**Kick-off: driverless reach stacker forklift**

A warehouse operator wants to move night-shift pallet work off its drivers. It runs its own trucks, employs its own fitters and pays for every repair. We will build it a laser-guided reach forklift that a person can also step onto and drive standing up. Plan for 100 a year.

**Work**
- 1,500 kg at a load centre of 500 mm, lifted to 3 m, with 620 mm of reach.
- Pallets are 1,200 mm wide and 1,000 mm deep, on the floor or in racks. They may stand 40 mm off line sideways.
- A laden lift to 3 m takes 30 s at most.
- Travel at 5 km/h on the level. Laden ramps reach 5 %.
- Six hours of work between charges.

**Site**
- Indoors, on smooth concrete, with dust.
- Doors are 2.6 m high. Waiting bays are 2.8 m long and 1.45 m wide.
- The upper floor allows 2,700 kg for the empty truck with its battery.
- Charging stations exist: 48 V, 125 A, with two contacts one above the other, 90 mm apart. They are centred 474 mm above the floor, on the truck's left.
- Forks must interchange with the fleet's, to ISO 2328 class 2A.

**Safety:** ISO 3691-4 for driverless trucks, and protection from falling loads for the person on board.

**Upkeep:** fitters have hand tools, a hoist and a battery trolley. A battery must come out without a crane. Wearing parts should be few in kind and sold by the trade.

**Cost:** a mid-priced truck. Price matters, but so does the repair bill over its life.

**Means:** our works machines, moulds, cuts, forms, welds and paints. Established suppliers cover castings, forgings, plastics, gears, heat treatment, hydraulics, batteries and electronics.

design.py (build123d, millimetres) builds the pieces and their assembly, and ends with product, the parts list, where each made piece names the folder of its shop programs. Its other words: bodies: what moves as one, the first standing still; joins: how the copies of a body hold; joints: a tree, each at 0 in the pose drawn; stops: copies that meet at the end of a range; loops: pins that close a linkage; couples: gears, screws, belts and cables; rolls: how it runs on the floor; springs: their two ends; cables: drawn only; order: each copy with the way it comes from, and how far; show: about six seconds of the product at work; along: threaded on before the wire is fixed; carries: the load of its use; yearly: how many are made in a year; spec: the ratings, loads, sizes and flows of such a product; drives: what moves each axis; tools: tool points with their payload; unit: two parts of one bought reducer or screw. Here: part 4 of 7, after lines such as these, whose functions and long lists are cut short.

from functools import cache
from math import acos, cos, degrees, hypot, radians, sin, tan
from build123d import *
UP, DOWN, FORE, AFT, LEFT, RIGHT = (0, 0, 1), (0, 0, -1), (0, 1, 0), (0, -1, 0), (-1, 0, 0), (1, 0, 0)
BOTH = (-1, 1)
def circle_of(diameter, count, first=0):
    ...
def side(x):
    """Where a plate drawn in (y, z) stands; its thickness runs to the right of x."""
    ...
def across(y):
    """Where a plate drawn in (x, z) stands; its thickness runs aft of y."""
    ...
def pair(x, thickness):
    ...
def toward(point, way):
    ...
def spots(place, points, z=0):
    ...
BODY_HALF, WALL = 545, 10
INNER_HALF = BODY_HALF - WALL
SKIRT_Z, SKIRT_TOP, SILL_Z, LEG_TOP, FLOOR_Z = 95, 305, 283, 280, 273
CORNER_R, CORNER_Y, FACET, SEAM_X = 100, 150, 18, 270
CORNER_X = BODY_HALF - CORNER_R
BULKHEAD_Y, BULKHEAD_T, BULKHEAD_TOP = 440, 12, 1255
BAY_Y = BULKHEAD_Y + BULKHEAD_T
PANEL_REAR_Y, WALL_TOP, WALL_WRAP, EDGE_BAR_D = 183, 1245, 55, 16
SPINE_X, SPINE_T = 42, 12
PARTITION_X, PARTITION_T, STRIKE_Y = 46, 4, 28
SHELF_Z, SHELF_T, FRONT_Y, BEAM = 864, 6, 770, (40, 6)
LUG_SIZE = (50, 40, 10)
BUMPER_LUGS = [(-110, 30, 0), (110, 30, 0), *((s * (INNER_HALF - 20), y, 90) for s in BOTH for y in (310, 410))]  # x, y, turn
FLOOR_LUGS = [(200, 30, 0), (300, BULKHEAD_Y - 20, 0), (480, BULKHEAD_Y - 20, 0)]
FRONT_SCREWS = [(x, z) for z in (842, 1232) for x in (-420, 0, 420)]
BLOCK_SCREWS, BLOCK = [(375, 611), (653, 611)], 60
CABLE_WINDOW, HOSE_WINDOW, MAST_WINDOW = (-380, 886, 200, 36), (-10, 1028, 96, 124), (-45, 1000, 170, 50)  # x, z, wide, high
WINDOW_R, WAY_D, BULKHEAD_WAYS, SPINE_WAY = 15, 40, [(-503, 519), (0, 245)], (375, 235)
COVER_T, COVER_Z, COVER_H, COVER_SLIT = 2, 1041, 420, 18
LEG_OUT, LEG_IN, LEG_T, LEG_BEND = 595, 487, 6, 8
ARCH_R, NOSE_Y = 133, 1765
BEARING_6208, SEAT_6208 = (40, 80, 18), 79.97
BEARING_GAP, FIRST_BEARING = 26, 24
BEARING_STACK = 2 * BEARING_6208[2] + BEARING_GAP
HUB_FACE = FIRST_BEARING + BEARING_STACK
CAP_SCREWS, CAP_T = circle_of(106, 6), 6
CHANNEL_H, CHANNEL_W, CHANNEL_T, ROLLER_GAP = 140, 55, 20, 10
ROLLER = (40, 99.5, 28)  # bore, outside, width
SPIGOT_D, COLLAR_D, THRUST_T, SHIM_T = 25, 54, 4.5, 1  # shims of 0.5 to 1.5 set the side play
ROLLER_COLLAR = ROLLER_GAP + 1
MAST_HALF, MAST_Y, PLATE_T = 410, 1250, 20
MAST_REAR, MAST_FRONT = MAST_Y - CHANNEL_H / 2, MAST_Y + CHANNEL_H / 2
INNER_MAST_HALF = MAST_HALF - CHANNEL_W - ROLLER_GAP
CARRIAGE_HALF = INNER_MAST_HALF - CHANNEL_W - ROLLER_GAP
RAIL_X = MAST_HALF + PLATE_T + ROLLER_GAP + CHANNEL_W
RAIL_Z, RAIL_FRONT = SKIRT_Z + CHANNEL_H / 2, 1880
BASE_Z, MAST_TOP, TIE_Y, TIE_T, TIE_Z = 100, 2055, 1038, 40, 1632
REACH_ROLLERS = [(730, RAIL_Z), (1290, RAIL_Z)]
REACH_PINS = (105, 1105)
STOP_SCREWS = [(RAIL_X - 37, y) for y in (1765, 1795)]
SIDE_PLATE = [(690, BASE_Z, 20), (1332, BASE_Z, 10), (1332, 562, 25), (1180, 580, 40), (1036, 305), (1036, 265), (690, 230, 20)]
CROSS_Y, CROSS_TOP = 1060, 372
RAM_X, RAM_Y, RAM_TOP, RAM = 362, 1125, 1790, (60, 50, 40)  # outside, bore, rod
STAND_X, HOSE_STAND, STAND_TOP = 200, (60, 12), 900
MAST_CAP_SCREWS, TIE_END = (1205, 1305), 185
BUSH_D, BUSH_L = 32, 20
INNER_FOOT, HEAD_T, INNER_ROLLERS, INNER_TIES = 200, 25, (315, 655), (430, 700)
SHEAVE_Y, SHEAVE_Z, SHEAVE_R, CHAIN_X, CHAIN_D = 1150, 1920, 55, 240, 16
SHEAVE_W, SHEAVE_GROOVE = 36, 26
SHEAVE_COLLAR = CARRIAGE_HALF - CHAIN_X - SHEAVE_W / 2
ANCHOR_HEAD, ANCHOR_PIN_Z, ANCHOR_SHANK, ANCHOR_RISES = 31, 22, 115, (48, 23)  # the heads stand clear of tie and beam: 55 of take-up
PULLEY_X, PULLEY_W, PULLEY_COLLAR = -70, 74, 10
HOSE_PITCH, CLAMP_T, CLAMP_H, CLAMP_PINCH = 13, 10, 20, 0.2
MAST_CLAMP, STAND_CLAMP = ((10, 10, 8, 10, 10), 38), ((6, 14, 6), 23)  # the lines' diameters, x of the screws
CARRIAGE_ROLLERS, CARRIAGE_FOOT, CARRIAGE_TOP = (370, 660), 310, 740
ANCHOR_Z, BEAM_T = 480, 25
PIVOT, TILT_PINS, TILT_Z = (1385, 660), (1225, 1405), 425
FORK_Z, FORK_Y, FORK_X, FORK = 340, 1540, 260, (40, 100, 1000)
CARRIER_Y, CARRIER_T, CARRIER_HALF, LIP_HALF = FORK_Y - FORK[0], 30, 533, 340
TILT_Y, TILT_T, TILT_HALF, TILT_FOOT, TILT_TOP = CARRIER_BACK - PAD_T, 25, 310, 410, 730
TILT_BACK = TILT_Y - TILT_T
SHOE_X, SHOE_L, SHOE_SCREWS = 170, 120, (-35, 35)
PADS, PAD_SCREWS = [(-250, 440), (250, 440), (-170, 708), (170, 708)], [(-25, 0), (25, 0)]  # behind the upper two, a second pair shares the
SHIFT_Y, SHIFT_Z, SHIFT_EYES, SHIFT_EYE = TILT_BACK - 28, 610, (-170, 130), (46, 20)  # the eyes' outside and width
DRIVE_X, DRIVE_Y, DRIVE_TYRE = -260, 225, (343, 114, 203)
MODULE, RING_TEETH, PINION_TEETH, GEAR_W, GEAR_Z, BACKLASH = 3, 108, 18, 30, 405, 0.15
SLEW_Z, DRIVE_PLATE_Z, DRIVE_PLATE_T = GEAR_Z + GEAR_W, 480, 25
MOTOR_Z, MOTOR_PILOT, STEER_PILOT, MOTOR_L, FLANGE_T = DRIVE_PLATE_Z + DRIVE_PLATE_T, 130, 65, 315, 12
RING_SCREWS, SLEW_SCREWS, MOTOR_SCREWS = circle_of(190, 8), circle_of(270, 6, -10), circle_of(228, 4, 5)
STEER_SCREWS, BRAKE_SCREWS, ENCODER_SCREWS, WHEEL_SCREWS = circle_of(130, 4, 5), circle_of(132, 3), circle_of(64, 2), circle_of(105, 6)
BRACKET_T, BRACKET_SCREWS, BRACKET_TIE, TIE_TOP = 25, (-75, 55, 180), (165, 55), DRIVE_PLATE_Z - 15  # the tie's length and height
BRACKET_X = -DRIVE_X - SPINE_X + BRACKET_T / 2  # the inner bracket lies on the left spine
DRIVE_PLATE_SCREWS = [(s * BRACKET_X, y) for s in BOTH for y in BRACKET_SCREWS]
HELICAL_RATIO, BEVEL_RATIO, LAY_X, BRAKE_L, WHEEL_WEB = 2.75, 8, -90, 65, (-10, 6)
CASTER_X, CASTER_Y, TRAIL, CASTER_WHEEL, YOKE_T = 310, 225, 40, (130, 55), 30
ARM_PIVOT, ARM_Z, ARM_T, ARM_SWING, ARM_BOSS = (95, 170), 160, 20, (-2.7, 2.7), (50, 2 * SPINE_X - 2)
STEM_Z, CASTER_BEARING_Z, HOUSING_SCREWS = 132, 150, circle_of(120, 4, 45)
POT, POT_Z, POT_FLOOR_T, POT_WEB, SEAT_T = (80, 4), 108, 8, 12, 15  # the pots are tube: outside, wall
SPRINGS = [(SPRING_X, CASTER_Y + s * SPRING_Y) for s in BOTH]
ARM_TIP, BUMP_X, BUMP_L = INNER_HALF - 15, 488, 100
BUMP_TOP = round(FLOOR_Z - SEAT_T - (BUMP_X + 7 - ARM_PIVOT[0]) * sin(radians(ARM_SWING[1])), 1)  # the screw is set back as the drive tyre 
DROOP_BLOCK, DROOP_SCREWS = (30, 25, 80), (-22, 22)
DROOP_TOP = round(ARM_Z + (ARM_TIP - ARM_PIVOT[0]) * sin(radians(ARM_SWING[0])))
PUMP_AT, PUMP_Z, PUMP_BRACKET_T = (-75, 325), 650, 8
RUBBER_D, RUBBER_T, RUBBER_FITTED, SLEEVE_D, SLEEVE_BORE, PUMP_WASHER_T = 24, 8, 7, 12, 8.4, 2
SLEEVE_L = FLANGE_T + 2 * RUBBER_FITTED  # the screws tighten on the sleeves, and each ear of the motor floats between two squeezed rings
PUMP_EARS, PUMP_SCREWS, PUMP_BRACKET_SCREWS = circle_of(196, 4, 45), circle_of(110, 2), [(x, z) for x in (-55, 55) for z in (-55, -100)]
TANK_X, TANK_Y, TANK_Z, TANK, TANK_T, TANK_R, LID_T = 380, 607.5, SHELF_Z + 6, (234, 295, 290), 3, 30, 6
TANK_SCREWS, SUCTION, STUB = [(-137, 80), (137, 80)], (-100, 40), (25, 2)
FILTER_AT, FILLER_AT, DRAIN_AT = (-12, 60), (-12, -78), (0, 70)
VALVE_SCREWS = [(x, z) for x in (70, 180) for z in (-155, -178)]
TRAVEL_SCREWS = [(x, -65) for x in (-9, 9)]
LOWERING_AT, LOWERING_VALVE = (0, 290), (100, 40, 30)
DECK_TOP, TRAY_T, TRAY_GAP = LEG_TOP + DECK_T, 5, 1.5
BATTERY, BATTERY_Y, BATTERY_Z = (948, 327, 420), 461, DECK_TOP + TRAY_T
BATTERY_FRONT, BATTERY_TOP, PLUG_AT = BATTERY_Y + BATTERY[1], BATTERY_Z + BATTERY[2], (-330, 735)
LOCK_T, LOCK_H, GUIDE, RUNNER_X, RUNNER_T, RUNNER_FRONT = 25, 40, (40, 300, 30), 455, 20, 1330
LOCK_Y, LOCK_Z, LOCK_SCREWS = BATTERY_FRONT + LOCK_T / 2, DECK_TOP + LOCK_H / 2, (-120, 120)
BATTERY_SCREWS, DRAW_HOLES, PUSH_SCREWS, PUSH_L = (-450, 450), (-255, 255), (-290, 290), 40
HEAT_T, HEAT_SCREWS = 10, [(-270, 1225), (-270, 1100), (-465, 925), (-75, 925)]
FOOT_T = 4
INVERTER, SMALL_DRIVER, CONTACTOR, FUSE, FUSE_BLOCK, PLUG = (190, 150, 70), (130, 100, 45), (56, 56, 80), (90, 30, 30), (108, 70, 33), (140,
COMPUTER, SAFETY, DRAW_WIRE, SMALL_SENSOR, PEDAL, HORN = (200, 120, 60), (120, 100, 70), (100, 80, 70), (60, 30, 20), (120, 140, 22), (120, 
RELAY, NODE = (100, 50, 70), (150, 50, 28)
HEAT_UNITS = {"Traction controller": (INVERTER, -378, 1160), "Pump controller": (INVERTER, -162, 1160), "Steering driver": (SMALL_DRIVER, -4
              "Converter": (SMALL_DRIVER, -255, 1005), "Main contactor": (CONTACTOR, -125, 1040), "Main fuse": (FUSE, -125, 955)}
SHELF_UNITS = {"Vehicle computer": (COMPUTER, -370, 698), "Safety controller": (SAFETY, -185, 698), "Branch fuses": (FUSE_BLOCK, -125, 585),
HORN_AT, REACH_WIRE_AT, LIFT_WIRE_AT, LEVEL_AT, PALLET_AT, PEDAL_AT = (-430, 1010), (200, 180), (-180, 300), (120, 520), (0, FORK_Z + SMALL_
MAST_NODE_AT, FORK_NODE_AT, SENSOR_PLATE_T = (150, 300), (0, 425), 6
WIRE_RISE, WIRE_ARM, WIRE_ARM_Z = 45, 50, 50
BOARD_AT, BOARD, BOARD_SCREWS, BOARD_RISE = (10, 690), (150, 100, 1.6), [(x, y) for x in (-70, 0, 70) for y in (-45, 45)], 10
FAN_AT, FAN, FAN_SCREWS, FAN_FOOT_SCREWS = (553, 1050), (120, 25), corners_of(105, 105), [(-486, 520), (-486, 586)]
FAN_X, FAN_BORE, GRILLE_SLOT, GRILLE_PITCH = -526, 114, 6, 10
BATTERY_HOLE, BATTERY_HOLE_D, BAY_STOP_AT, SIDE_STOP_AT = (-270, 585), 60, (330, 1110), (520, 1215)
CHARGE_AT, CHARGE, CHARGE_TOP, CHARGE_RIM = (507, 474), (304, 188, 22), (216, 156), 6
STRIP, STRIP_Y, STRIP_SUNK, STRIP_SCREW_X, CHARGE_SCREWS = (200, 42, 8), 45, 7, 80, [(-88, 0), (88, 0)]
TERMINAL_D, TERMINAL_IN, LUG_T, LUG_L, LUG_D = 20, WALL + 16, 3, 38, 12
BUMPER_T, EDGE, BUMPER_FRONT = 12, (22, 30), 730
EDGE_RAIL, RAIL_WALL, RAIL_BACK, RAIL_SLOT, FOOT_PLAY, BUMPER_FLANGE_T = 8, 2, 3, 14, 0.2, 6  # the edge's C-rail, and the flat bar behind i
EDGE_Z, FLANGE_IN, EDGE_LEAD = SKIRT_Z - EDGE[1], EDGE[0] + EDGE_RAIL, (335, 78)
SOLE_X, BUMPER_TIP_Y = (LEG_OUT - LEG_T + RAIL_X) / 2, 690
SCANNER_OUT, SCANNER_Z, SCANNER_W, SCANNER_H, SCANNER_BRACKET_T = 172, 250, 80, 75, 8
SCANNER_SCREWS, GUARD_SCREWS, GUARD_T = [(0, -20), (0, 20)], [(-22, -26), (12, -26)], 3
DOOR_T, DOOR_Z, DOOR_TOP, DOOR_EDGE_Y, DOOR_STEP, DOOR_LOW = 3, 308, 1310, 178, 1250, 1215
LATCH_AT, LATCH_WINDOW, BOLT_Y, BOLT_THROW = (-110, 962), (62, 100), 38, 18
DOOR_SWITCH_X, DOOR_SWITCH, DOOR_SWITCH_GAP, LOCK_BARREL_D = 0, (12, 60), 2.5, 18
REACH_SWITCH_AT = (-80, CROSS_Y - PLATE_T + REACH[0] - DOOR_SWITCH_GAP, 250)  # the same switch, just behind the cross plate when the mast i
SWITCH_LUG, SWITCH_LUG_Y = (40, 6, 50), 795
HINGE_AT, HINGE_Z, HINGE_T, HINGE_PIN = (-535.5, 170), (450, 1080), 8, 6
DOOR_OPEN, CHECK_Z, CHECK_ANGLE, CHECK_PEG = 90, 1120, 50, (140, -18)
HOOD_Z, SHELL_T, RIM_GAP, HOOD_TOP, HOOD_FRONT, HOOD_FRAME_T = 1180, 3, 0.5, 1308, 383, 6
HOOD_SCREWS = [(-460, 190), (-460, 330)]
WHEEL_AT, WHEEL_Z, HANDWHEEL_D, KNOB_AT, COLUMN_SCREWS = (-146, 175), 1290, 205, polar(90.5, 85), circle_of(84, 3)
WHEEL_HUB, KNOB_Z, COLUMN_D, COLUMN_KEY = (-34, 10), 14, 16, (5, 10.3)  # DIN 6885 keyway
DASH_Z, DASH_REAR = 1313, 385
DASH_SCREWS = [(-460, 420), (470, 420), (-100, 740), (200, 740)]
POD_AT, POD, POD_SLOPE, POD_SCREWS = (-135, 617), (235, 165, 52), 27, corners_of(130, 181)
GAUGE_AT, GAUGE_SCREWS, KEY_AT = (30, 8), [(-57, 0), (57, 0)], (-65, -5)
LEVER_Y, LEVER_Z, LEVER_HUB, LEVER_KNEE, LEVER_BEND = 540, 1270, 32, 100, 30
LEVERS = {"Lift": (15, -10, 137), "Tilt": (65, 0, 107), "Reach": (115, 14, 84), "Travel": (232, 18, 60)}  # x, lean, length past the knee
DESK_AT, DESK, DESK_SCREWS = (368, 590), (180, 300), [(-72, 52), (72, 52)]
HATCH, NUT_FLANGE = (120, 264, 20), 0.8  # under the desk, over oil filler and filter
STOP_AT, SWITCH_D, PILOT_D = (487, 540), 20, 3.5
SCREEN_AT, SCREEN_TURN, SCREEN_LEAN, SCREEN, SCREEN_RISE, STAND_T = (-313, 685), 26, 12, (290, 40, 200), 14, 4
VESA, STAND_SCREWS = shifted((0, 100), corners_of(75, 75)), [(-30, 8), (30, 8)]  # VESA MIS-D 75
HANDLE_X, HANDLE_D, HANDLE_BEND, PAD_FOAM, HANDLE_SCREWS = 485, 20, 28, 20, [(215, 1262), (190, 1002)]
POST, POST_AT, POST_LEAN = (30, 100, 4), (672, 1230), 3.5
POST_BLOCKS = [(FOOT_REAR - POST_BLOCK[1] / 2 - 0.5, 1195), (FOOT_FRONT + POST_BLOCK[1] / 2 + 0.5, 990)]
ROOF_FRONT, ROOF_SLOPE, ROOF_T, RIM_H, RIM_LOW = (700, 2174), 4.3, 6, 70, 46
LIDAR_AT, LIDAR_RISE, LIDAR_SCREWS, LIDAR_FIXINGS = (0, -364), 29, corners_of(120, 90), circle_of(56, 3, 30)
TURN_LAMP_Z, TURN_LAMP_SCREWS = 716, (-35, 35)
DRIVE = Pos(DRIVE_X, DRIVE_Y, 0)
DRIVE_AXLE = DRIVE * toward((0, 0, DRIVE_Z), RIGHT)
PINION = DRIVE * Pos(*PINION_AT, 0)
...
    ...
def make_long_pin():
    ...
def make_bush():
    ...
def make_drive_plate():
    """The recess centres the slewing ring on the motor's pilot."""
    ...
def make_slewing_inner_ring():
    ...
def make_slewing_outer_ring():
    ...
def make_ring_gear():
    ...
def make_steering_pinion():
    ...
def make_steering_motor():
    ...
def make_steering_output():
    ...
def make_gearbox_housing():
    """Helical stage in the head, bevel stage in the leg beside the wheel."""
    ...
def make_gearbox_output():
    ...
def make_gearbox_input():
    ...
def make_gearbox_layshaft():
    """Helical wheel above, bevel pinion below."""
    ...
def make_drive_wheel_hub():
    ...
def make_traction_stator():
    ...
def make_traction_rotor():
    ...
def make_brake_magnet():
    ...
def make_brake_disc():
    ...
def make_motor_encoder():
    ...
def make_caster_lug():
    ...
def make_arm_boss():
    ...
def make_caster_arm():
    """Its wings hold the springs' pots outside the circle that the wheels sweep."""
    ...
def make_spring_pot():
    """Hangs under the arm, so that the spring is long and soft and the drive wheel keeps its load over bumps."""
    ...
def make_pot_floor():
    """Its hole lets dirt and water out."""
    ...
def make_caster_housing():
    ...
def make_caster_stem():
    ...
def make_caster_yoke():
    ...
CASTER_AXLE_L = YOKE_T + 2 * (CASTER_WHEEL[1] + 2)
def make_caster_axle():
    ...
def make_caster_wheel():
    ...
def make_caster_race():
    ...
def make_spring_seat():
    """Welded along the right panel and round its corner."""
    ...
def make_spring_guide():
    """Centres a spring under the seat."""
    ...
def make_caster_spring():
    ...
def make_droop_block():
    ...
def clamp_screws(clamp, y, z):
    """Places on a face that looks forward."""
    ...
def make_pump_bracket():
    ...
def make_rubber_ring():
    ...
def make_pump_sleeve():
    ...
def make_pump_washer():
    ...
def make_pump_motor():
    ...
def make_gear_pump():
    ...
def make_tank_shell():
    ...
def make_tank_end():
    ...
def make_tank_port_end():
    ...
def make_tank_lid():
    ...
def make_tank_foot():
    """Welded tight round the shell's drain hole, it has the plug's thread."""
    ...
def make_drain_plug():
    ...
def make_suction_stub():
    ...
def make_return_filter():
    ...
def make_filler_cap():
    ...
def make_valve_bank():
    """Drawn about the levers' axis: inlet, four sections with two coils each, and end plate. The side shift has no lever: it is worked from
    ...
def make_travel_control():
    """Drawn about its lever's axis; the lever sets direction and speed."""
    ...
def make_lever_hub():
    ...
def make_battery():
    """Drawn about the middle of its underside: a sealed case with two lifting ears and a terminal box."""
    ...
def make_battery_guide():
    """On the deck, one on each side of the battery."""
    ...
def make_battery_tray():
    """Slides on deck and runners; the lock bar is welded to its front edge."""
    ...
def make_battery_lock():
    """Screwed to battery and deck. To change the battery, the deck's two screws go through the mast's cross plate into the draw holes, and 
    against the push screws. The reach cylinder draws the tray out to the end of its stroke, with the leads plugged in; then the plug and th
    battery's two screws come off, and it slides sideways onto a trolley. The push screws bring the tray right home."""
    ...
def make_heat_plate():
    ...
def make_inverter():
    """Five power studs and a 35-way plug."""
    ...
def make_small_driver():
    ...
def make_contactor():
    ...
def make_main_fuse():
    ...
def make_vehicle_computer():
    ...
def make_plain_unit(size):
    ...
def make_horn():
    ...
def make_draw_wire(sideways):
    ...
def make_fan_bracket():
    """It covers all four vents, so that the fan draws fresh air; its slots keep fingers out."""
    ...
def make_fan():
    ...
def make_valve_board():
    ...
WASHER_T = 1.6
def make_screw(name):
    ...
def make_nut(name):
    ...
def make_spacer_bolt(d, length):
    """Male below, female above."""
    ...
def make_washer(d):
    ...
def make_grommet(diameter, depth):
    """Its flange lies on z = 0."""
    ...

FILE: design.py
@cache
def make_window_grommet(wide, high, depth, slit=0):
    rim = lambda out: rounded(wide + 2 * out, high + 2 * out, WINDOW_R + out)
    with BuildPart() as part:
        pad(rim(3), 2)
        pad(rim(-0.05), -depth)
        pocket(rim(-2), depth + 2, Pos(0, 0, -depth))
        if slit:
            block((-slit / 2, slit / 2), (0, high), (-depth, 2), Mode.SUBTRACT)
    return part.part


@cache
def make_rivet_nut():
    with BuildPart() as part:
        turned((2, -10), (3, -10, -0.4), (3, 0), (4.5, 0), (4.5, NUT_FLANGE), (2, NUT_FLANGE))
    return part.part


@cache
def make_dowel():
    with BuildPart() as part:
        turned((0, 0), (HINGE_PIN / 2, 0, -0.6), (HINGE_PIN / 2, 20, -0.6), (0, 20))
    return part.part


# ---------------------------------------------------------------- assembly

SCREWS = {  # what it holds: (count, size)
    "Arm housing": (4, "ISO4762 M8x30"), "Axle": (3, "ISO4017 M12x25"), "Backrest": (4, "ISO4762 M12x30"), "Battery lock": (2, "ISO4762 M10x50"),
    "Battery": (2, "ISO10642 M10x40"), "Battery plug": (2, "ISO4762 M6x12"), "Bump stop": (1, f"ISO4017 M16x{BUMP_L}"), "Desk": (2, "ISO7380 M4x12"),
    "Hose clamp": (6, "ISO4762 M6x30"), "Ram collar": (4, "ISO4762 M8x20"), "Travel control": (2, "ISO4762 M6x12"),
    "Block": (2, "ISO10642 M12x30"), "Board": (6, "ISO4762 M4x6"), "Brake": (3, "ISO4762 M8x80"), "Bumper": (6, "ISO7380 M8x20"), "Bumper tip": (2, "ISO7380 M6x20"),
    "Caster axle": (2, "ISO7380 M8x16"), "Column": (3, "ISO4762 M6x10"), "Console": (8, "TAPPING 4.2x16"), "Contactor": (2, "ISO4762 M6x12"),
    "Dashboard": (4, "ISO7380 M6x12"), "Drive plate": (6, "ISO4762 M12x45"), "Droop": (2, "ISO10642 M8x30"), "Encoder": (2, "ISO4762 M4x12"),
    "Fan": (4, "ISO4762 M4x30"), "Floor": (3, "ISO7380 M8x16"), "Fork lock": (2, "ISO4762 M10x35"), "Front cover": (6, "ISO7380 M6x8"),
    "Gauge": (2, "ISO7380 M4x12"), "Guard": (8, "ISO7380 M4x10"), "Handle": (2, "ISO10642 M8x20"), "Handwheel": (1, "ISO7380 M8x16"),
    "Heat plate": (4, "ISO4762 M8x20"), "Heat unit": (20, "ISO4762 M6x12"), "Hood": (2, "ISO7380 M6x12"), "Horn": (2, "ISO4762 M6x12"),
    "Hub cap": (12, "ISO7380 M6x16"), "Insulator": (2, "ISO4762 M8x20"), "Keeper": (4, "ISO10642 M8x45"), "Lamp": (5, "ISO7380 M8x20"),
    "Level sensor": (2, "ISO4762 M6x12"), "Lidar": (3, "ISO4762 M6x16"), "Lidar base": (4, "ISO7380 M6x14"), "Lift wire": (2, "ISO4762 M6x12"),
    "Load sensor": (4, "ISO4762 M4x20"), "Mast cap": (4, "ISO7380 M8x20"), "Motor": (4, "ISO4762 M10x30"), "Oil": (4, "ISO4762 M6x10"),
    "Pad": (12, "ISO10642 M6x16"), "Pallet switch": (2, "ISO4762 M6x10"), "Pedal": (4, "ISO7380 M6x10"), "Pinion": (1, "ISO4762 M8x16"),
    "Arm pin": (1, "ISO4762 M8x16"), "Reach pin": (2, "ISO4762 M8x16"), "Tilt pin": (2, "ISO4762 M8x16"), "Pivot pin": (2, "ISO4762 M8x16"),
    "Post": (4, "ISO10642 M12x35"), "Pump": (2, "ISO4762 M8x25"), "Pump bracket": (4, "ISO4762 M10x20"), "Pump motor": (4, "ISO4762 M8x40"),
    "Ram foot": (2, "ISO4762 M12x40"), "Ram head": (2, "ISO10642 M12x50"), "Reach stop": (4, "ISO4762 M10x50"), "Reach wire": (2, "ISO4762 M6x12"),
    "Ring": (8, "ISO4762 M10x80"), "Scanner": (4, "ISO7380 M5x16"), "Screen": (4, "ISO4762 M4x10"), "Shelf unit": (14, "ISO4762 M6x10"),
    "Shift clevis": (4, "ISO10642 M10x50"), "Shift pin": (2, "ISO4762 M8x16"), "Shoe": (4, "ISO10642 M6x16"), "Slewing": (6, "ISO4762 M12x45"),
    "Stand": (2, "ISO7380 M6x14"), "Steering": (4, "ISO4762 M8x25"), "Strip": (4, "ISO10642 M6x20"), "Tank": (2, "ISO4762 M6x12"),
    "Terminal": (2, "ISO10642 M8x65"), "Thrust": (15, "ISO10642 M8x20"), "Turn lamp": (4, "ISO4762 M4x30"),
    "Valve": (4, "ISO4762 M8x20"), "Wheel": (6, "ISO4762 M12x35"), "Lowering valve": (2, "ISO4762 M6x12"), "Wire end": (2, "ISO4762 M6x10"),
    "Fork node": (2, "ISO4762 M6x20"), "Mast node": (2, "ISO4762 M6x12"), "Push": (2, f"ISO4017 M12x{PUSH_L}"), "Rail": (12, "ISO10642 M4x8"),
}


def screw(use):
    return make_screw(SCREWS[use][1])


def outward(x, points):
    """Places at (y, z) on the two faces that lie x from the middle, the left ones first."""
    return [toward((s * x, y, z), (s, 0, 0)) for s in BOTH for y, z in points]


def unit_spots(at, size):
    return spots(at, unit_screws(size), FOOT_T)


FLIP = Rot(180, 0, 0)
RAILS = [Plane((s * RAIL_X, BAY_Y, RAIL_Z), x_dir=(-s, 0, 0), z_dir=FORE).location for s in BOTH]
CASTER_BEARING = CASTER * Pos(0, 0, CASTER_BEARING_Z)
CASTER_AXLE = CASTER * toward((0, -TRAIL, CASTER_WHEEL[0] / 2), RIGHT)
CASTER_WHEELS = [CASTER_AXLE * turn * Pos(0, 0, YOKE_T / 2) for turn in (FLIP, Location())]
BEARING_PAIRS = [*(axle * Pos(0, 0, FIRST_BEARING) for axle in AXLES), CASTER_BEARING]
BEARINGS = [at * Pos(0, 0, z) for at in BEARING_PAIRS for z in (0, BEARING_STACK - BEARING_6208[2])]
ARM_PIN = facing(ARM_PIVOT[0], CASTER_Y - SPINE_GRIP / 2, ARM_PIVOT[1])
TAIL_PIN = toward((-SPINE_GRIP / 2, REACH_PINS[0], RAIL_Z), RIGHT)
CLEVIS_PINS = [toward((-CLEVIS_GRIP / 2, y, z), RIGHT) for y, z in ((REACH_PINS[1], RAIL_Z), *((y, TILT_Z) for y in TILT_PINS))]
PIVOT_PINS = [at * FLIP for at in outward(CARRIAGE_HALF + 1 + PLATE_T, [PIVOT])]
SHIFT_PINS = [Pos(x, SHIFT_Y, SHIFT_Z + SHIFT_GRIP / 2) * FLIP for x in SHIFT_EYES]
PIN_ENDS = [at * Pos(0, 0, grip + 0.5) for pins, grip in (([ARM_PIN, TAIL_PIN], SPINE_GRIP), (CLEVIS_PINS, CLEVIS_GRIP), (PIVOT_PINS, PIVOT_GRIP), (SHIFT_PINS, SHIFT_GRIP)) for at in pins]
PINION_SEAT = PINION * Pos(0, 0, GEAR_Z) * Rot(0, 0, 180 / PINION_TEETH)
MOTOR = DRIVE * Pos(0, 0, MOTOR_Z)
BRAKE = MOTOR * Pos(0, 0, MOTOR_L)
PUMP_MOTOR = PUMP * Pos(0, 0, RUBBER_FITTED)
STUBS = [*outward(MAST_HALF + PLATE_T, REACH_ROLLERS), *outward(INNER_MAST_HALF, [(MAST_Y, z) for z in INNER_ROLLERS]), *outward(CARRIAGE_HALF, [(MAST_Y, z) for z in CARRIAGE_ROLLERS])]
SHEAVE_STUBS = [at * FLIP for at in outward(CARRIAGE_HALF, [(SHEAVE_Y, SHEAVE_Z)])]
PULLEY_STUB = toward((PULLEY_X + PULLEY_W / 2 + PULLEY_COLLAR, SHEAVE_Y, SHEAVE_Z), LEFT)
THRUST_CAPS = [*(at * Pos(0, 0, ROLLER_COLLAR + ROLLER[2] + SHIM_T) for at in STUBS), *(at * Pos(0, 0, SHEAVE_COLLAR + SHEAVE_W) for at in SHEAVE_STUBS), PULLEY_STUB * Pos(0, 0, PULLEY_COLLAR + PULLEY_W + 0.5)]
MAST_CAPS = [Pos(s * (MAST_HALF + PLATE_T / 2), sum(MAST_CAP_SCREWS) / 2, MAST_TOP) * Rot(0, 0, 90 - 90 * s) for s in BOTH]
LOAD_SENSORS = [facing(s * (MAST_HALF + PLATE_T / 2), SIDE_PLATE[1][0], 340) for s in BOTH]
ANCHORS = [(Pos(s * CHAIN_X, SHEAVE_Y + y, z + t), t, rise) for (y, z, t), rise in zip(((-SHEAVE_R, TIE_Z, TIE_T), (SHEAVE_R, ANCHOR_Z, BEAM_T)), ANCHOR_RISES) for s in BOTH]
RAM_COLLARS = [Pos(s * RAM_X, RAM_Y, TIE_Z + TIE_T) * Rot(0, 0, 90 - 90 * s) for s in BOTH]
STAND_Y, HALF_TURN = CROSS_Y - PLATE_T / 2, Rot(0, 0, 180)
MAST_CLAMPS = [Pos(PULLEY_X, SHEAVE_Y - SHEAVE_R, TIE_Z + (TIE_T - CLAMP_H) / 2), Pos(PULLEY_X, SHEAVE_Y + SHEAVE_R, ANCHOR_Z + (BEAM_T - CLAMP_H) / 2) * HALF_TURN]
LOOP_CLAMP = Pos(STAND_X, STAND_Y - HOSE_STAND[1] / 2 - CLAMP_T, STAND_TOP - 1.5 * CLAMP_H) * HALF_TURN
CLAMP_SCREWS = [at * spot for at, clamp in zip((*MAST_CLAMPS, LOOP_CLAMP), (MAST_CLAMP, MAST_CLAMP, STAND_CLAMP)) for spot in clamp_screws(clamp, CLAMP_T, CLAMP_H / 2)]
SHOES = [Pos(s * SHOE_X, TILT_Y - TILT_T / 2, TILT_TOP) for s in BOTH]
PAD_PLACES = [*(facing(x, TILT_Y, z) for x, z in PADS), *(across(TILT_BACK) * Pos(x, z) for x, z in PADS[2:])]
SHIFTER = Plane((SHIFT_EYES[0], SHIFT_Y, SHIFT_Z), x_dir=UP, z_dir=RIGHT).location
FORKS = [Pos(0, FORK_Y, FORK_Z) * at for at in pair(FORK_X - FORK[1] / 2, FORK[1])]

TERMINALS = [at * FLIP for at in spots(CHARGER, strip_screws(0), -TERMINAL_IN)]
LUGS = [at * turn for at, turn in zip(TERMINALS, (HALF_TURN, Location()))]
BLOCKS = [toward((-INNER_HALF, y, z), RIGHT) for y, z in BLOCK_SCREWS]
HEAT_PLACES = {name: facing(x, BAY_Y + HEAT_T, z) for name, (_, x, z) in HEAT_UNITS.items()}
SHELF_PLACES = {name: Pos(x, y, SHELF_Z) for name, (_, x, y) in SHELF_UNITS.items()}
HORN_PLACE, LEVEL_PLACE, PEDAL_PLACE = across(BULKHEAD_Y) * Pos(*HORN_AT), across(TILT_BACK) * Pos(*LEVEL_AT), Pos(*PEDAL_AT, FLOOR_Z + 6)
REACH_WIRE, LIFT_WIRE, MAST_NODE = (facing(x, y, z) for (x, z), y in ((REACH_WIRE_AT, BAY_Y), (LIFT_WIRE_AT, CROSS_Y), (MAST_NODE_AT, CROSS_Y)))
PALLET_PLACE, FORK_NODE = (facing(x, CARRIER_Y + SENSOR_PLATE_T, z) for x, z in (PALLET_AT, FORK_NODE_AT))
FAN_PLACE, LOWERING_PLACE = toward((FAN_X, *FAN_AT), RIGHT), facing(LOWERING_AT[0], CROSS_Y, LOWERING_AT[1])
WIRE_ARM_PLACE = toward((LIFT_WIRE_AT[0], MAST_REAR - PLATE_T, INNER_TIES[1] + WIRE_ARM_Z), AFT)
WIRE_ENDS = [across(CROSS_Y - PLATE_T) * Pos(*REACH_WIRE_AT), WIRE_ARM_PLACE * Pos(0, 0, WIRE_ARM)]
FILTER, FILLER = LID * Pos(*FILTER_AT, LID_T), LID * Pos(*FILLER_AT, LID_T)
POD_PLACE, COLUMN, HANDWHEEL = Pos(*POD_AT, DASH_Z), Pos(*WHEEL_AT, HOOD_Z), Pos(*WHEEL_AT, WHEEL_Z)
SWITCHES = [(Pos(*STOP_AT, DASH_Z), SHELL_T), (POD_PLACE * POD_FACE * Pos(*KEY_AT), SHELL_T), (toward((PARTITION_X, *BAY_STOP_AT), RIGHT), PARTITION_T), (toward((BODY_HALF, *SIDE_STOP_AT), RIGHT), WALL)]
HUBS = [VALVES * Pos(x, 0, 0) for x, *_ in LEVERS.values()]
GRIPS = [hub * Pos(0, 0, LEVER_KNEE) * Rot(0, lean, 0) * Pos(0, 0, length) for hub, (_, lean, length) in zip(HUBS, LEVERS.values())]
LIDAR_BASE, UNDER_ROOF = ROOF * Pos(*LIDAR_AT), ROOF * Pos(0, 0, -ROOF_T)
TURN_LAMPS = [post * facing(0, POST[1] / 2, TURN_LAMP_Z) for post in POSTS]
LATCH, DOOR_SWITCH_PLACE = Pos(LATCH_AT[0], DOOR_T, LATCH_AT[1]), facing(DOOR_SWITCH_X, DOOR_T + DOOR_SWITCH_GAP, LATCH_AT[1])
REACH_SWITCH = toward(REACH_SWITCH_AT, AFT)

if __name__ == "__main__":
    assembly = Compound(children=[
        # Chassis
        across(BAY_Y) * make_centre_plate(),  # Centre plate-1
        Location() * make_left_panel(),  # Left panel-1
        Location() * make_right_panel(),  # Right panel-1
        across(WALL) * make_rear_skirt(),  # Rear skirt-1
        side(-SPINE_X - SPINE_T) * make_drive_spine(),  # Drive spine-1
        side(SPINE_X) * make_spine(),  # Spine-1
        RAILS[0] * make_left_rail(),  # Left rail-1
        RAILS[1] * make_right_rail(),  # Right rail-1
        across(NOSE_Y) * make_left_leg(),  # Left leg-1
        across(NOSE_Y) * make_right_leg(),  # Right leg-1
        *[Pos(s * SOLE_X, 0, SKIRT_Z) * make_leg_sole() for s in BOTH],  # Leg sole
        *[at * make_leg_nose() for at in pair(LEG_IN, LEG_OUT - LEG_IN)],  # Leg nose
        *[at * make_leg_cheek() for at in pair(LEG_OUT - LEG_T, LEG_T)],  # Leg cheek
        *[at * make_stub_axle() for at in AXLES],  # Stub axle
        Pos(0, BAY_Y + 100, SKIRT_Z - WALL) * make_bottom_tie(),  # Bottom tie-1
        Pos(0, 0, LEG_TOP) * make_battery_deck(),  # Battery deck-1
        *[Pos(s * ((BATTERY[0] + GUIDE[0]) / 2 + 3), BATTERY_PLACE.position.Y, DECK_TOP) * make_battery_guide() for s in BOTH],  # Battery guide
        *[Pos(s * RUNNER_X, 0, 0) * make_battery_runner() for s in BOTH],  # Battery runner
        Pos(REACH_SWITCH_AT[0], SWITCH_LUG_Y, LEG_TOP) * make_switch_lug(),  # Switch lug-1
        Pos(0, 0, SHELF_Z) * make_shelf(),  # Shelf-1
        Pos(0, FRONT_Y, BULKHEAD_TOP) * FLIP * make_front_beam(),  # Front beam-1
        *[Pos(s * (INNER_HALF - POST[0] / 2), y, z) * make_post_block() for s in BOTH for y, z in POST_BLOCKS],  # Post block
        Location() * make_screen_bracket(),  # Screen bracket-1
        Pos(0, 0, BULKHEAD_TOP - SHELF_T) * make_console_ledge(),  # Console ledge-1
        Pos(0, 0, FLOOR_Z) * make_partition(),  # Partition-1
        Pos(0, 0, HOOD_Z - HOOD_FRAME_T) * make_hood_frame(),  # Hood frame-1
        *[Pos(x, y, z) * Rot(0, 0, turn) * make_lug() for lugs, z in ((BUMPER_LUGS, SKIRT_Z), (FLOOR_LUGS, FLOOR_Z - LUG_SIZE[2])) for x, y, turn in lugs],  # Lug
        Pos(CORNER_X, CORNER_Y, SILL_Z) * Rot(0, 0, -WALL_WRAP) * Pos(CORNER_R - WALL + EDGE_BAR_D / 2, -EDGE_BAR_D / 2, 0) * make_edge_bar(),  # Edge bar-1
        *[Pos(DRIVE_X, DRIVE_Y, DRIVE_PLATE_Z) * at * make_drive_bracket() for at in pair(BRACKET_X - BRACKET_T / 2, BRACKET_T)],  # Drive bracket
        Pos(0, DRIVE_Y + 10, TIE_TOP) * make_bracket_tie(),  # Bracket tie-1
        *[across(y) * make_caster_lug() for y in (CASTER_Y - SPINE_X, CASTER_Y + SPINE_X + SPINE_T)],  # Caster lug
        Pos(0, 0, FLOOR_Z - SEAT_T) * make_spring_seat(),  # Spring seat-1
        *[Pos(*HINGE_AT, z) * make_hinge_lug() for z in HINGE_Z],  # Hinge lug
        *[Pos(*HINGE_AT, z) * make_dowel() for z in HINGE_Z],  # Hinge pin
        Pos(*HINGE_AT, CHECK_Z) * Rot(0, 0, CHECK_ANGLE - DOOR_OPEN) * Pos(*CHECK_PEG) * make_check_peg(),  # Check peg-1
        *[at * make_scanner_bracket() for at in SCANNERS],  # Scanner bracket
        *[Pos(s * STOP_SCREWS[0][0], (STOP_SCREWS[0][1] + STOP_SCREWS[1][1]) / 2, RAIL_Z + CHANNEL_H / 2 - CHANNEL_T) * make_reach_stop() for s in BOTH],  # Reach stop
        *[Pos(s * x, y, RAIL_Z + CHANNEL_H / 2) * screw("Reach stop") for s in BOTH for x, y in STOP_SCREWS],  # Reach stop screw
        across(FRONT_Y + COVER_T) * make_front_cover(),  # Front cover-1
        *[facing(x, FRONT_Y + COVER_T, z) * screw("Front cover") for x, z in FRONT_SCREWS],  # Front cover screw
        *[at * make_grommet(WAY_D, BULKHEAD_T) for at in spots(across(BULKHEAD_Y), BULKHEAD_WAYS) + outward(SPINE_X + SPINE_T, [SPINE_WAY])],  # Grommet
        Pos(*BATTERY_HOLE, SHELF_Z) * make_grommet(BATTERY_HOLE_D, SHELF_T),  # Battery grommet-1
        across(BULKHEAD_Y) * Pos(*CABLE_WINDOW[:2]) * make_window_grommet(*CABLE_WINDOW[2:], BULKHEAD_T),  # Cable grommet-1
        across(BULKHEAD_Y) * Pos(*HOSE_WINDOW[:2]) * make_window_grommet(*HOSE_WINDOW[2:], BULKHEAD_T),  # Hose grommet-1
        facing(MAST_WINDOW[0], FRONT_Y + COVER_T, MAST_WINDOW[1]) * make_window_grommet(*MAST_WINDOW[2:], 6, COVER_SLIT),  # Cover grommet-1

        # Standing bay
        Pos(0, 0, FLOOR_Z) * make_floor_plate(),  # Floor plate-1
        *[Pos(x, y, FLOOR_Z + 6) * screw("Floor") for x, y, _ in FLOOR_LUGS],  # Floor screw
        Pos(0, 0, FLOOR_Z + 6) * make_floor_mat(),  # Floor mat-1
        PEDAL_PLACE * make_plain_unit(PEDAL),  # Pedal-1
        *[at * screw("Pedal") for at in unit_spots(PEDAL_PLACE, PEDAL)],  # Pedal screw
        side(INNER_HALF - PAD_FOAM) * make_back_pad(),  # Back pad-1
        make_grab_handle(),  # Grab handle-1
        *[toward((BODY_HALF, y, z), RIGHT) * screw("Handle") for y, z in HANDLE_SCREWS],  # Handle screw

        # Bumper, scanners, charging plate
        Pos(0, 0, SKIRT_Z - BUMPER_T) * make_bumper_carrier(),  # Bumper carrier-1
        Pos(0, 0, EDGE_Z) * make_bumper_flange(),  # Bumper flange-1
        Pos(0, 0, EDGE_Z) * make_bumper_rail(),  # Bumper rail-1
        *[Pos(0, 0, EDGE_Z) * at * screw("Rail") for at in rail_screws(FLANGE_IN - RAIL_BACK)],  # Rail screw
        Pos(0, 0, EDGE_Z) * make_bumper_edge(),  # Bumper edge-1
        *[Pos(x, y, SKIRT_Z - BUMPER_T) * FLIP * screw("Bumper") for x, y, _ in BUMPER_LUGS],  # Bumper screw
        *[Pos(s * SOLE_X, BUMPER_TIP_Y, SKIRT_Z - BUMPER_T) * FLIP * screw("Bumper tip") for s in BOTH],  # Bumper tip screw
        *[at * make_safety_scanner() for at in SCANNERS],  # Safety scanner
        *[at * screw("Scanner") for scanner in SCANNERS for at in spots(scanner, SCANNER_SCREWS, SCANNER_BRACKET_T)],  # Scanner screw
        *[at * make_scanner_guard() for at in SCANNERS],  # Scanner guard
        *[at * toward((x, s * (SCANNER_W / 2 + GUARD_T), z), (0, s, 0)) * screw("Guard") for at in SCANNERS for s in BOTH for x, z in GUARD_SCREWS],  # Guard screw
        CHARGER * make_charging_insulator(),  # Charging insulator-1
        *[at * make_charging_strip() for at in spots(CHARGER, strip_screws(0), CHARGE[2] - STRIP_SUNK)],  # Charging strip
        *[at * screw("Strip") for at in spots(CHARGER, strip_screws(-STRIP_SCREW_X, STRIP_SCREW_X), CHARGE[2] - STRIP_SUNK + STRIP[2])],  # Strip screw
        *[at * screw("Terminal") for at in spots(CHARGER, strip_screws(0), CHARGE[2] - STRIP_SUNK + STRIP[2])],  # Terminal screw
        *[at * Pos(0, 0, -TERMINAL_IN) * make_terminal_post() for at in spots(CHARGER, strip_screws(0))],  # Terminal post
        *[at * make_cable_lug() for at in LUGS],  # Cable lug
        *[at * Pos(0, 0, LUG_T) * make_washer(8) for at in TERMINALS],  # Terminal washer
        *[at * Pos(0, 0, LUG_T + WASHER_T) * make_nut("ISO4032 M8") for at in TERMINALS],  # Terminal nut
        *[at * make_washer(8) for at in spots(CHARGER, CHARGE_SCREWS, CHARGE[2] - 12)],  # Insulator washer
        *[at * screw("Insulator") for at in spots(CHARGER, CHARGE_SCREWS, CHARGE[2] - 12 + WASHER_T)],  # Insulator screw
        *[at * make_mount_block() for at in BLOCKS],  # Mount block
        *[toward((-BODY_HALF, y, z), LEFT) * screw("Block") for y, z in BLOCK_SCREWS],  # Block screw
        BLOCKS[0] * Pos(0, 0, BLOCK) * make_contactor(),  # Charge contactor-1
        *[at * screw("Contactor") for at in unit_spots(BLOCKS[0] * Pos(0, 0, BLOCK), CONTACTOR)],  # Contactor screw

        # Load wheels; the third bearing set is the caster's
        *[at * make_load_wheel_hub() for at in AXLES],  # Load wheel hub
        *[at * Pos(0, 0, 5) * make_load_tyre() for at in AXLES],  # Load tyre
        *[at * Pos(0, 0, HUB_FACE) * make_hub_cap() for at in AXLES],  # Hub cap
        *[at * screw("Hub cap") for axle in AXLES for at in spots(axle, CAP_SCREWS, HUB_FACE + CAP_T)],  # Hub cap screw
        *[at * make_bearing_inner_ring() for at in BEARINGS],  # Bearing inner ring
        *[at * make_bearing_outer_ring() for at in BEARINGS],  # Bearing outer ring
        *[at * Pos(0, 0, BEARING_6208[2]) * make_inner_spacer() for at in BEARING_PAIRS],  # Inner spacer
        *[at * Pos(0, 0, BEARING_6208[2]) * make_outer_spacer() for at in BEARING_PAIRS],  # Outer spacer
        *[at * Pos(0, 0, BEARING_STACK) * make_axle_washer() for at in BEARING_PAIRS],  # Axle washer
        *[at * Pos(0, 0, BEARING_STACK + 4) * screw("Axle") for at in BEARING_PAIRS],  # Axle screw

        # Caster
        CASTER * Pos(0, 0, ARM_Z) * make_caster_arm(),  # Caster arm-1
        ARM_PIN * Pos(0, 0, SPINE_T + 1) * make_arm_boss(),  # Arm boss-1
        *[ARM_PIN * Pos(0, 0, SPINE_T + 1 + z) * make_bush() for z in (0, ARM_BOSS[1] - BUSH_L)],  # Arm bush
        CASTER_BEARING * make_caster_housing(),  # Caster housing-1
        *[at * screw("Arm housing") for at in spots(CASTER, HOUSING_SCREWS, ARM_Z + ARM_T)],  # Arm housing screw
        CASTER_BEARING * make_caster_stem(),  # Caster stem-1
        CASTER * side(-YOKE_T / 2) * make_caster_yoke(),  # Caster yoke-1
        CASTER_AXLE * Pos(0, 0, (1 - CASTER_AXLE_L) / 2) * make_caster_axle(),  # Caster axle-1
        *[at * make_caster_race() for at in CASTER_WHEELS],  # Caster race
        *[at * make_caster_wheel() for at in CASTER_WHEELS],  # Caster wheel
        *[at * Pos(0, 0, CASTER_WHEEL[1] + 2) * make_pin_washer() for at in CASTER_WHEELS],  # Caster washer
        *[at * Pos(0, 0, CASTER_WHEEL[1] + 5) * screw("Caster axle") for at in CASTER_WHEELS],  # Caster axle screw
        *[Pos(x, y, FLOOR_Z - SEAT_T) * FLIP * make_spring_guide() for x, y in SPRINGS],  # Spring guide
        *[Pos(x, y, POT_Z) * make_spring_pot() for x, y in SPRINGS],  # Spring pot
        *[Pos(x, y, POT_Z - POT_FLOOR_T) * make_pot_floor() for x, y in SPRINGS],  # Pot floor
        *[Pos(x, y, POT_Z) * make_caster_spring() for x, y in SPRINGS],  # Caster spring
        Pos(BUMP_X, CASTER_Y, BUMP_TOP - BUMP_L) * FLIP * screw("Bump stop"),  # Bump stop screw-1
        Pos(BUMP_X, CASTER_Y, ARM_Z) * FLIP * make_nut("ISO4035 M16"),  # Bump stop nut-1
        Pos(INNER_HALF, CASTER_Y, DROOP_TOP) * make_droop_block(),  # Droop block-1
        *[toward((BODY_HALF, CASTER_Y + y, DROOP_TOP - DROOP_BLOCK[1] / 2), RIGHT) * screw("Droop") for y in DROOP_SCREWS],  # Droop screw

        # Pins: caster arm, reach tail, reach rod, tilt tail, tilt rod, two pivots, shift tail, shift rod
        *[at * make_long_pin() for at in (ARM_PIN, TAIL_PIN)],  # Long pin
        *[at * make_clevis_pin() for at in CLEVIS_PINS],  # Clevis pin
        *[at * make_pivot_pin() for at in PIVOT_PINS],  # Pivot pin
        *[at * make_shift_pin() for at in SHIFT_PINS],  # Shift pin
        *[at * make_pin_washer() for at in PIN_ENDS],  # Pin washer
        PIN_ENDS[0] * Pos(0, 0, 3) * screw("Arm pin"),  # Arm pin screw-1
        *[at * Pos(0, 0, 3) * screw("Reach pin") for at in PIN_ENDS[1:3]],  # Reach pin screw
        *[at * Pos(0, 0, 3) * screw("Tilt pin") for at in PIN_ENDS[3:5]],  # Tilt pin screw
        *[at * Pos(0, 0, 3) * screw("Pivot pin") for at in PIN_ENDS[5:7]],  # Pivot pin screw
        *[at * Pos(0, 0, 3) * screw("Shift pin") for at in PIN_ENDS[7:]],  # Shift pin screw

        # Drive unit
        DRIVE * Pos(0, 0, DRIVE_PLATE_Z) * make_drive_plate(),  # Drive plate-1
        *[at * screw("Drive plate") for at in spots(MOTOR, DRIVE_PLATE_SCREWS)],  # Drive plate screw
        DRIVE * Pos(0, 0, SLEW_Z) * make_slewing_outer_ring(),  # Slewing outer ring-1
        DRIVE * Pos(0, 0, SLEW_Z) * make_slewing_inner_ring(),  # Slewing inner ring-1
        *[at * screw("Slewing") for at in spots(MOTOR, SLEW_SCREWS)],  # Slewing screw
        DRIVE * Pos(0, 0, GEAR_Z) * make_ring_gear(),  # Ring gear-1
        *[at * screw("Ring") for at in spots(DRIVE, RING_SCREWS, SLEW_Z + 29)],  # Ring screw
        DRIVE * make_gearbox_housing(),  # Gearbox housing-1
        DRIVE * make_gearbox_input(),  # Gearbox input-1
        DRIVE * Pos(LAY_X, 0, 0) * make_gearbox_layshaft(),  # Gearbox layshaft-1
        DRIVE_AXLE * make_gearbox_output(),  # Gearbox output-1
        DRIVE_AXLE * make_drive_wheel_hub(),  # Drive wheel hub-1
        DRIVE_AXLE * Pos(0, 0, -DRIVE_TYRE[1] / 2) * make_drive_tyre(),  # Drive tyre-1
        *[at * screw("Wheel") for at in spots(DRIVE_AXLE, WHEEL_SCREWS, WHEEL_WEB[1])],  # Wheel screw
        MOTOR * make_traction_stator(),  # Traction stator-1
        MOTOR * make_traction_rotor(),  # Traction rotor-1
        *[at * screw("Motor") for at in spots(MOTOR, MOTOR_SCREWS, FLANGE_T)],  # Motor screw
        BRAKE * make_brake_magnet(),  # Brake magnet-1
        BRAKE * make_brake_disc(),  # Brake disc-1
        *[at * screw("Brake") for at in spots(BRAKE, BRAKE_SCREWS, BRAKE_L)],  # Brake screw
        BRAKE * Pos(0, 0, BRAKE_L) * make_motor_encoder(),  # Motor encoder-1
        *[at * screw("Encoder") for at in spots(BRAKE, ENCODER_SCREWS, BRAKE_L + FOOT_T)],  # Encoder screw
        PINION * Pos(0, 0, MOTOR_Z) * make_steering_motor(),  # Steering motor-1
        *[at * screw("Steering") for at in spots(PINION, STEER_SCREWS, MOTOR_Z + FLANGE_T)],  # Steering screw
        PINION_SEAT * make_steering_output(),  # Steering output-1
        PINION_SEAT * make_steering_pinion(),  # Steering pinion-1
        PINION_SEAT * FLIP * make_pin_washer(),  # Pinion washer-1
        PINION_SEAT * FLIP * Pos(0, 0, 3) * screw("Pinion"),  # Pinion screw-1

        # Hydraulic supply
        PUMP * make_pump_bracket(),  # Pump bracket-1
        *[toward((PUMP_AT[0] + x, BULKHEAD_Y - PUMP_BRACKET_T, PUMP_Z + z), AFT) * screw("Pump bracket") for x, z in PUMP_BRACKET_SCREWS],  # Pump bracket screw
        *[at * make_rubber_ring() for z in (0, SLEEVE_L - RUBBER_T) for at in spots(PUMP, PUMP_EARS, z)],  # Rubber ring
        PUMP_MOTOR * make_pump_motor(),  # Pump motor-1
        *[at * make_pump_sleeve() for at in spots(PUMP, PUMP_EARS)],  # Pump sleeve
        *[at * make_pump_washer() for at in spots(PUMP, PUMP_EARS, SLEEVE_L)],  # Pump washer
        *[at * screw("Pump motor") for at in spots(PUMP, PUMP_EARS, SLEEVE_L + PUMP_WASHER_T)],  # Pump motor screw
        PUMP_MOTOR * make_gear_pump(),  # Gear pump-1
        *[at * screw("Pump") for at in spots(PUMP_MOTOR * FLIP, PUMP_SCREWS, FLANGE_T)],  # Pump screw
        TANK_PLACE * Pos(0, 0, SHELF_Z - TANK_Z) * make_tank_foot(),  # Tank foot-1
        TANK_PLACE * make_tank_shell(),  # Tank shell-1
        TANK_PLACE * side(TANK[0] / 2) * make_tank_end(),  # Tank end-1
        TANK_PLACE * side(-TANK[0] / 2 - TANK_T) * make_tank_port_end(),  # Tank port end-1
        TANK_PLACE * toward((-110, *SUCTION), LEFT) * make_suction_stub(),  # Suction stub-1
        LID * make_tank_lid(),  # Tank lid-1
        *[at * screw("Tank") for at in spots(TANK_PLACE, TANK_SCREWS)],  # Tank screw
        Pos(TANK_X, TANK_Y, SHELF_Z) * Pos(*DRAIN_AT) * FLIP * make_drain_plug(),  # Drain plug-1
        FILTER * make_return_filter(),  # Return filter-1
        FILLER * make_filler_cap(),  # Filler cap-1
        *[at * screw("Oil") for at in spots(FILTER, circle_of(104, 2, 90), FOOT_T) + spots(FILLER, circle_of(68, 2, 90), FOOT_T)],  # Oil screw
        VALVES * make_valve_bank(),  # Valve bank-1
        *[facing(x, BAY_Y + 10, LEVER_Z + z) * screw("Valve") for x, z in VALVE_SCREWS],  # Valve screw
        *[at * make_lever_hub() for at in HUBS[:3]],  # Lever hub
        HUBS[3] * make_travel_control(),  # Travel control-1
        *[HUBS[3] * facing(x, BAY_Y + FOOT_T - LEVER_Y, z) * screw("Travel control") for x, z in TRAVEL_SCREWS],  # Travel control screw
        HUBS[3] * make_lever_hub(),  # Travel hub-1
        HUBS[0] * make_lift_lever(),  # Lift lever-1
        HUBS[1] * make_tilt_lever(),  # Tilt lever-1
        HUBS[2] * make_reach_lever(),  # Reach lever-1
        HUBS[3] * make_travel_lever(),  # Travel lever-1
        *[at * make_lever_grip() for at in GRIPS[:3]],  # Lever grip
        GRIPS[3] * make_slim_grip(),  # Slim grip-1

        # Battery
        Pos(0, 0, DECK_TOP) * make_battery_tray(),  # Battery tray-1
        BATTERY_PLACE * make_battery(),  # Battery-1
        PLUG_PLACE * make_plain_unit(PLUG),  # Battery plug-1
        *[at * screw("Battery plug") for at in unit_spots(PLUG_PLACE, PLUG)],  # Battery plug screw
        across(BATTERY_FRONT + LOCK_T) * make_battery_lock(),  # Battery lock-1
        *[facing(x, BATTERY_FRONT + LOCK_T, LOCK_Z) * screw("Battery") for x in BATTERY_SCREWS],  # Battery screw
        *[Pos(x, LOCK_Y, DECK_TOP + LOCK_H) * screw("Battery lock") for x in LOCK_SCREWS],  # Battery lock screw

        # Electrics
        across(BAY_Y + HEAT_T) * make_heat_plate(),  # Heat plate-1
        *[facing(x, BAY_Y + HEAT_T, z) * screw("Heat plate") for x, z in HEAT_SCREWS],  # Heat plate screw
        HEAT_PLACES["Traction controller"] * make_inverter(),  # Traction controller-1
        HEAT_PLACES["Pump controller"] * make_inverter(),  # Pump controller-1

        HEAT_PLACES["Steering driver"] * make_small_driver(),  # Steering driver-1
        HEAT_PLACES["Converter"] * make_small_driver(),  # Converter-1
        HEAT_PLACES["Main contactor"] * make_contactor(),  # Main contactor-1
        HEAT_PLACES["Main fuse"] * make_main_fuse(),  # Main fuse-1
        *[at * screw("Heat unit") for name, (size, *_) in HEAT_UNITS.items() for at in unit_spots(HEAT_PLACES[name], size)],  # Heat unit screw
        SHELF_PLACES["Vehicle computer"] * make_vehicle_computer(),  # Vehicle computer-1
        SHELF_PLACES["Safety controller"] * make_plain_unit(SAFETY),  # Safety controller-1
        SHELF_PLACES["Branch fuses"] * make_plain_unit(FUSE_BLOCK),  # Branch fuses-1
        SHELF_PLACES["Valve relay"] * make_plain_unit(RELAY),  # Valve relay-1
        *[at * screw("Shelf unit") for at in [at for name, (size, *_) in SHELF_UNITS.items() for at in unit_spots(SHELF_PLACES[name], size)] + spots(Location(), FAN_FOOT_SCREWS, SHELF_Z + FOOT_T)],  # Shelf unit screw
        *[at * make_spacer_bolt(4, BOARD_RISE) for at in spots(Pos(*BOARD_AT, SHELF_Z), BOARD_SCREWS)],  # Board spacer
        Pos(*BOARD_AT, SHELF_Z + BOARD_RISE) * make_valve_board(),  # Valve board-1
        *[at * screw("Board") for at in spots(Pos(*BOARD_AT, SHELF_Z + BOARD_RISE), BOARD_SCREWS, BOARD[2])],  # Board screw
        Location() * make_fan_bracket(),  # Fan bracket-1
        FAN_PLACE * make_fan(),  # Fan-1
        *[at * screw("Fan") for at in spots(FAN_PLACE, FAN_SCREWS, FAN[1])],  # Fan screw
        HORN_PLACE * make_horn(),  # Horn-1
        *[at * screw("Horn") for at in unit_spots(HORN_PLACE, HORN)],  # Horn screw
        REACH_WIRE * make_draw_wire(False),  # Reach encoder-1
        *[at * screw("Reach wire") for at in unit_spots(REACH_WIRE, DRAW_WIRE)],  # Reach wire screw
        REACH_SWITCH * make_door_switch(),  # Reach switch-1
        *[toward((REACH_SWITCH_AT[0], y, REACH_SWITCH_AT[2]), way) * make_nut("ISO4035 M12x1") for y, way in ((SWITCH_LUG_Y, AFT), (SWITCH_LUG_Y + SWITCH_LUG[1], FORE))],  # Reach switch nut

        # Console and hood
        Pos(0, 0, BULKHEAD_TOP) * make_dashboard(),  # Dashboard-1
        *[Pos(x, y, BULKHEAD_TOP) * make_spacer_bolt(6, DASH_Z - SHELL_T - BULKHEAD_TOP) for x, y in DASH_SCREWS],  # Dashboard spacer
        *[Pos(x, y, DASH_Z) * make_washer(6) for x, y in DASH_SCREWS],  # Dashboard washer
        *[Pos(x, y, DASH_Z + WASHER_T) * screw("Dashboard") for x, y in DASH_SCREWS],  # Dashboard screw
        POD_PLACE * make_instrument_pod(),  # Instrument pod-1
        POD_PLACE * POD_FACE * Pos(*GAUGE_AT) * make_gauge(),  # Gauge-1
        *[at * screw("Gauge") for at in spots(POD_PLACE * POD_FACE * Pos(*GAUGE_AT), GAUGE_SCREWS, 4)],  # Gauge screw
        *[at * FLIP * make_nut("ISO4032 M4") for at in spots(POD_PLACE * POD_FACE * Pos(*GAUGE_AT), GAUGE_SCREWS, -SHELL_T)],  # Gauge nut
        Pos(0, LEVER_Y, DASH_Z) * make_lever_gate(),  # Lever gate-1
        Pos(*DESK_AT, DASH_Z) * make_writing_desk(),  # Writing desk-1
        *[at * make_rivet_nut() for at in spots(Pos(*DESK_AT, DASH_Z), DESK_SCREWS)],  # Rivet nut
        *[at * screw("Desk") for at in spots(Pos(*DESK_AT, DASH_Z), DESK_SCREWS, NUT_FLANGE + SHELL_T)],  # Desk screw
        *[Pos(x, y, DASH_Z - SHELL_T) * FLIP * screw("Console") for x, y in console_screws()],  # Console screw
        STAND * make_screen_stand(),  # Screen stand-1
        *[at * screw("Stand") for at in spots(STAND, STAND_SCREWS, STAND_T)],  # Stand screw
        STAND * SCREEN_ON_STAND * make_touch_screen(),  # Touch screen-1
        *[STAND * SCREEN_ON_STAND * facing(x, SCREEN[1] + STAND_T, z) * screw("Screen") for x, z in VESA],  # Screen screw
        SWITCHES[0][0] * make_stalk_stop(),  # Stalk stop-1
        SWITCHES[1][0] * make_key_switch(),  # Key switch-1
        *[at * make_stop_button() for at, _ in SWITCHES[2:]],  # Stop button
        *[at * Pos(0, 0, -panel) * FLIP * make_nut("ISO4035 M20x1") for at, panel in SWITCHES],  # Switch nut
        Location() * make_hood(),  # Hood-1
        *[Pos(x, y, HOOD_Z) * make_spacer_bolt(6, HOOD_TOP - SHELL_T - HOOD_Z) for x, y in HOOD_SCREWS],  # Hood spacer
        *[Pos(x, y, HOOD_TOP) * make_washer(6) for x, y in HOOD_SCREWS],  # Hood washer
        *[Pos(x, y, HOOD_TOP + WASHER_T) * screw("Hood") for x, y in HOOD_SCREWS],  # Hood screw
        COLUMN * make_steering_sensor(),  # Steering sensor-1
        COLUMN * make_steering_shaft(),  # Steering shaft-1
        *[at * screw("Column") for at in spots(COLUMN, COLUMN_SCREWS, FOOT_T)],  # Column screw
        HANDWHEEL * make_handwheel(),  # Handwheel-1
        HANDWHEEL * Pos(0, 0, WHEEL_HUB[1]) * make_pin_washer(),  # Handwheel washer-1
        HANDWHEEL * Pos(0, 0, WHEEL_HUB[1] + 3) * screw("Handwheel"),  # Handwheel screw-1
        HANDWHEEL * Pos(*KNOB_AT, KNOB_Z) * make_spinner_knob(),  # Spinner knob-1

        # Door
        Location() * make_door(),  # Door-1
        *[Pos(*HINGE_AT, z + HINGE_T) * make_door_lug() for z in HINGE_Z],  # Door lug
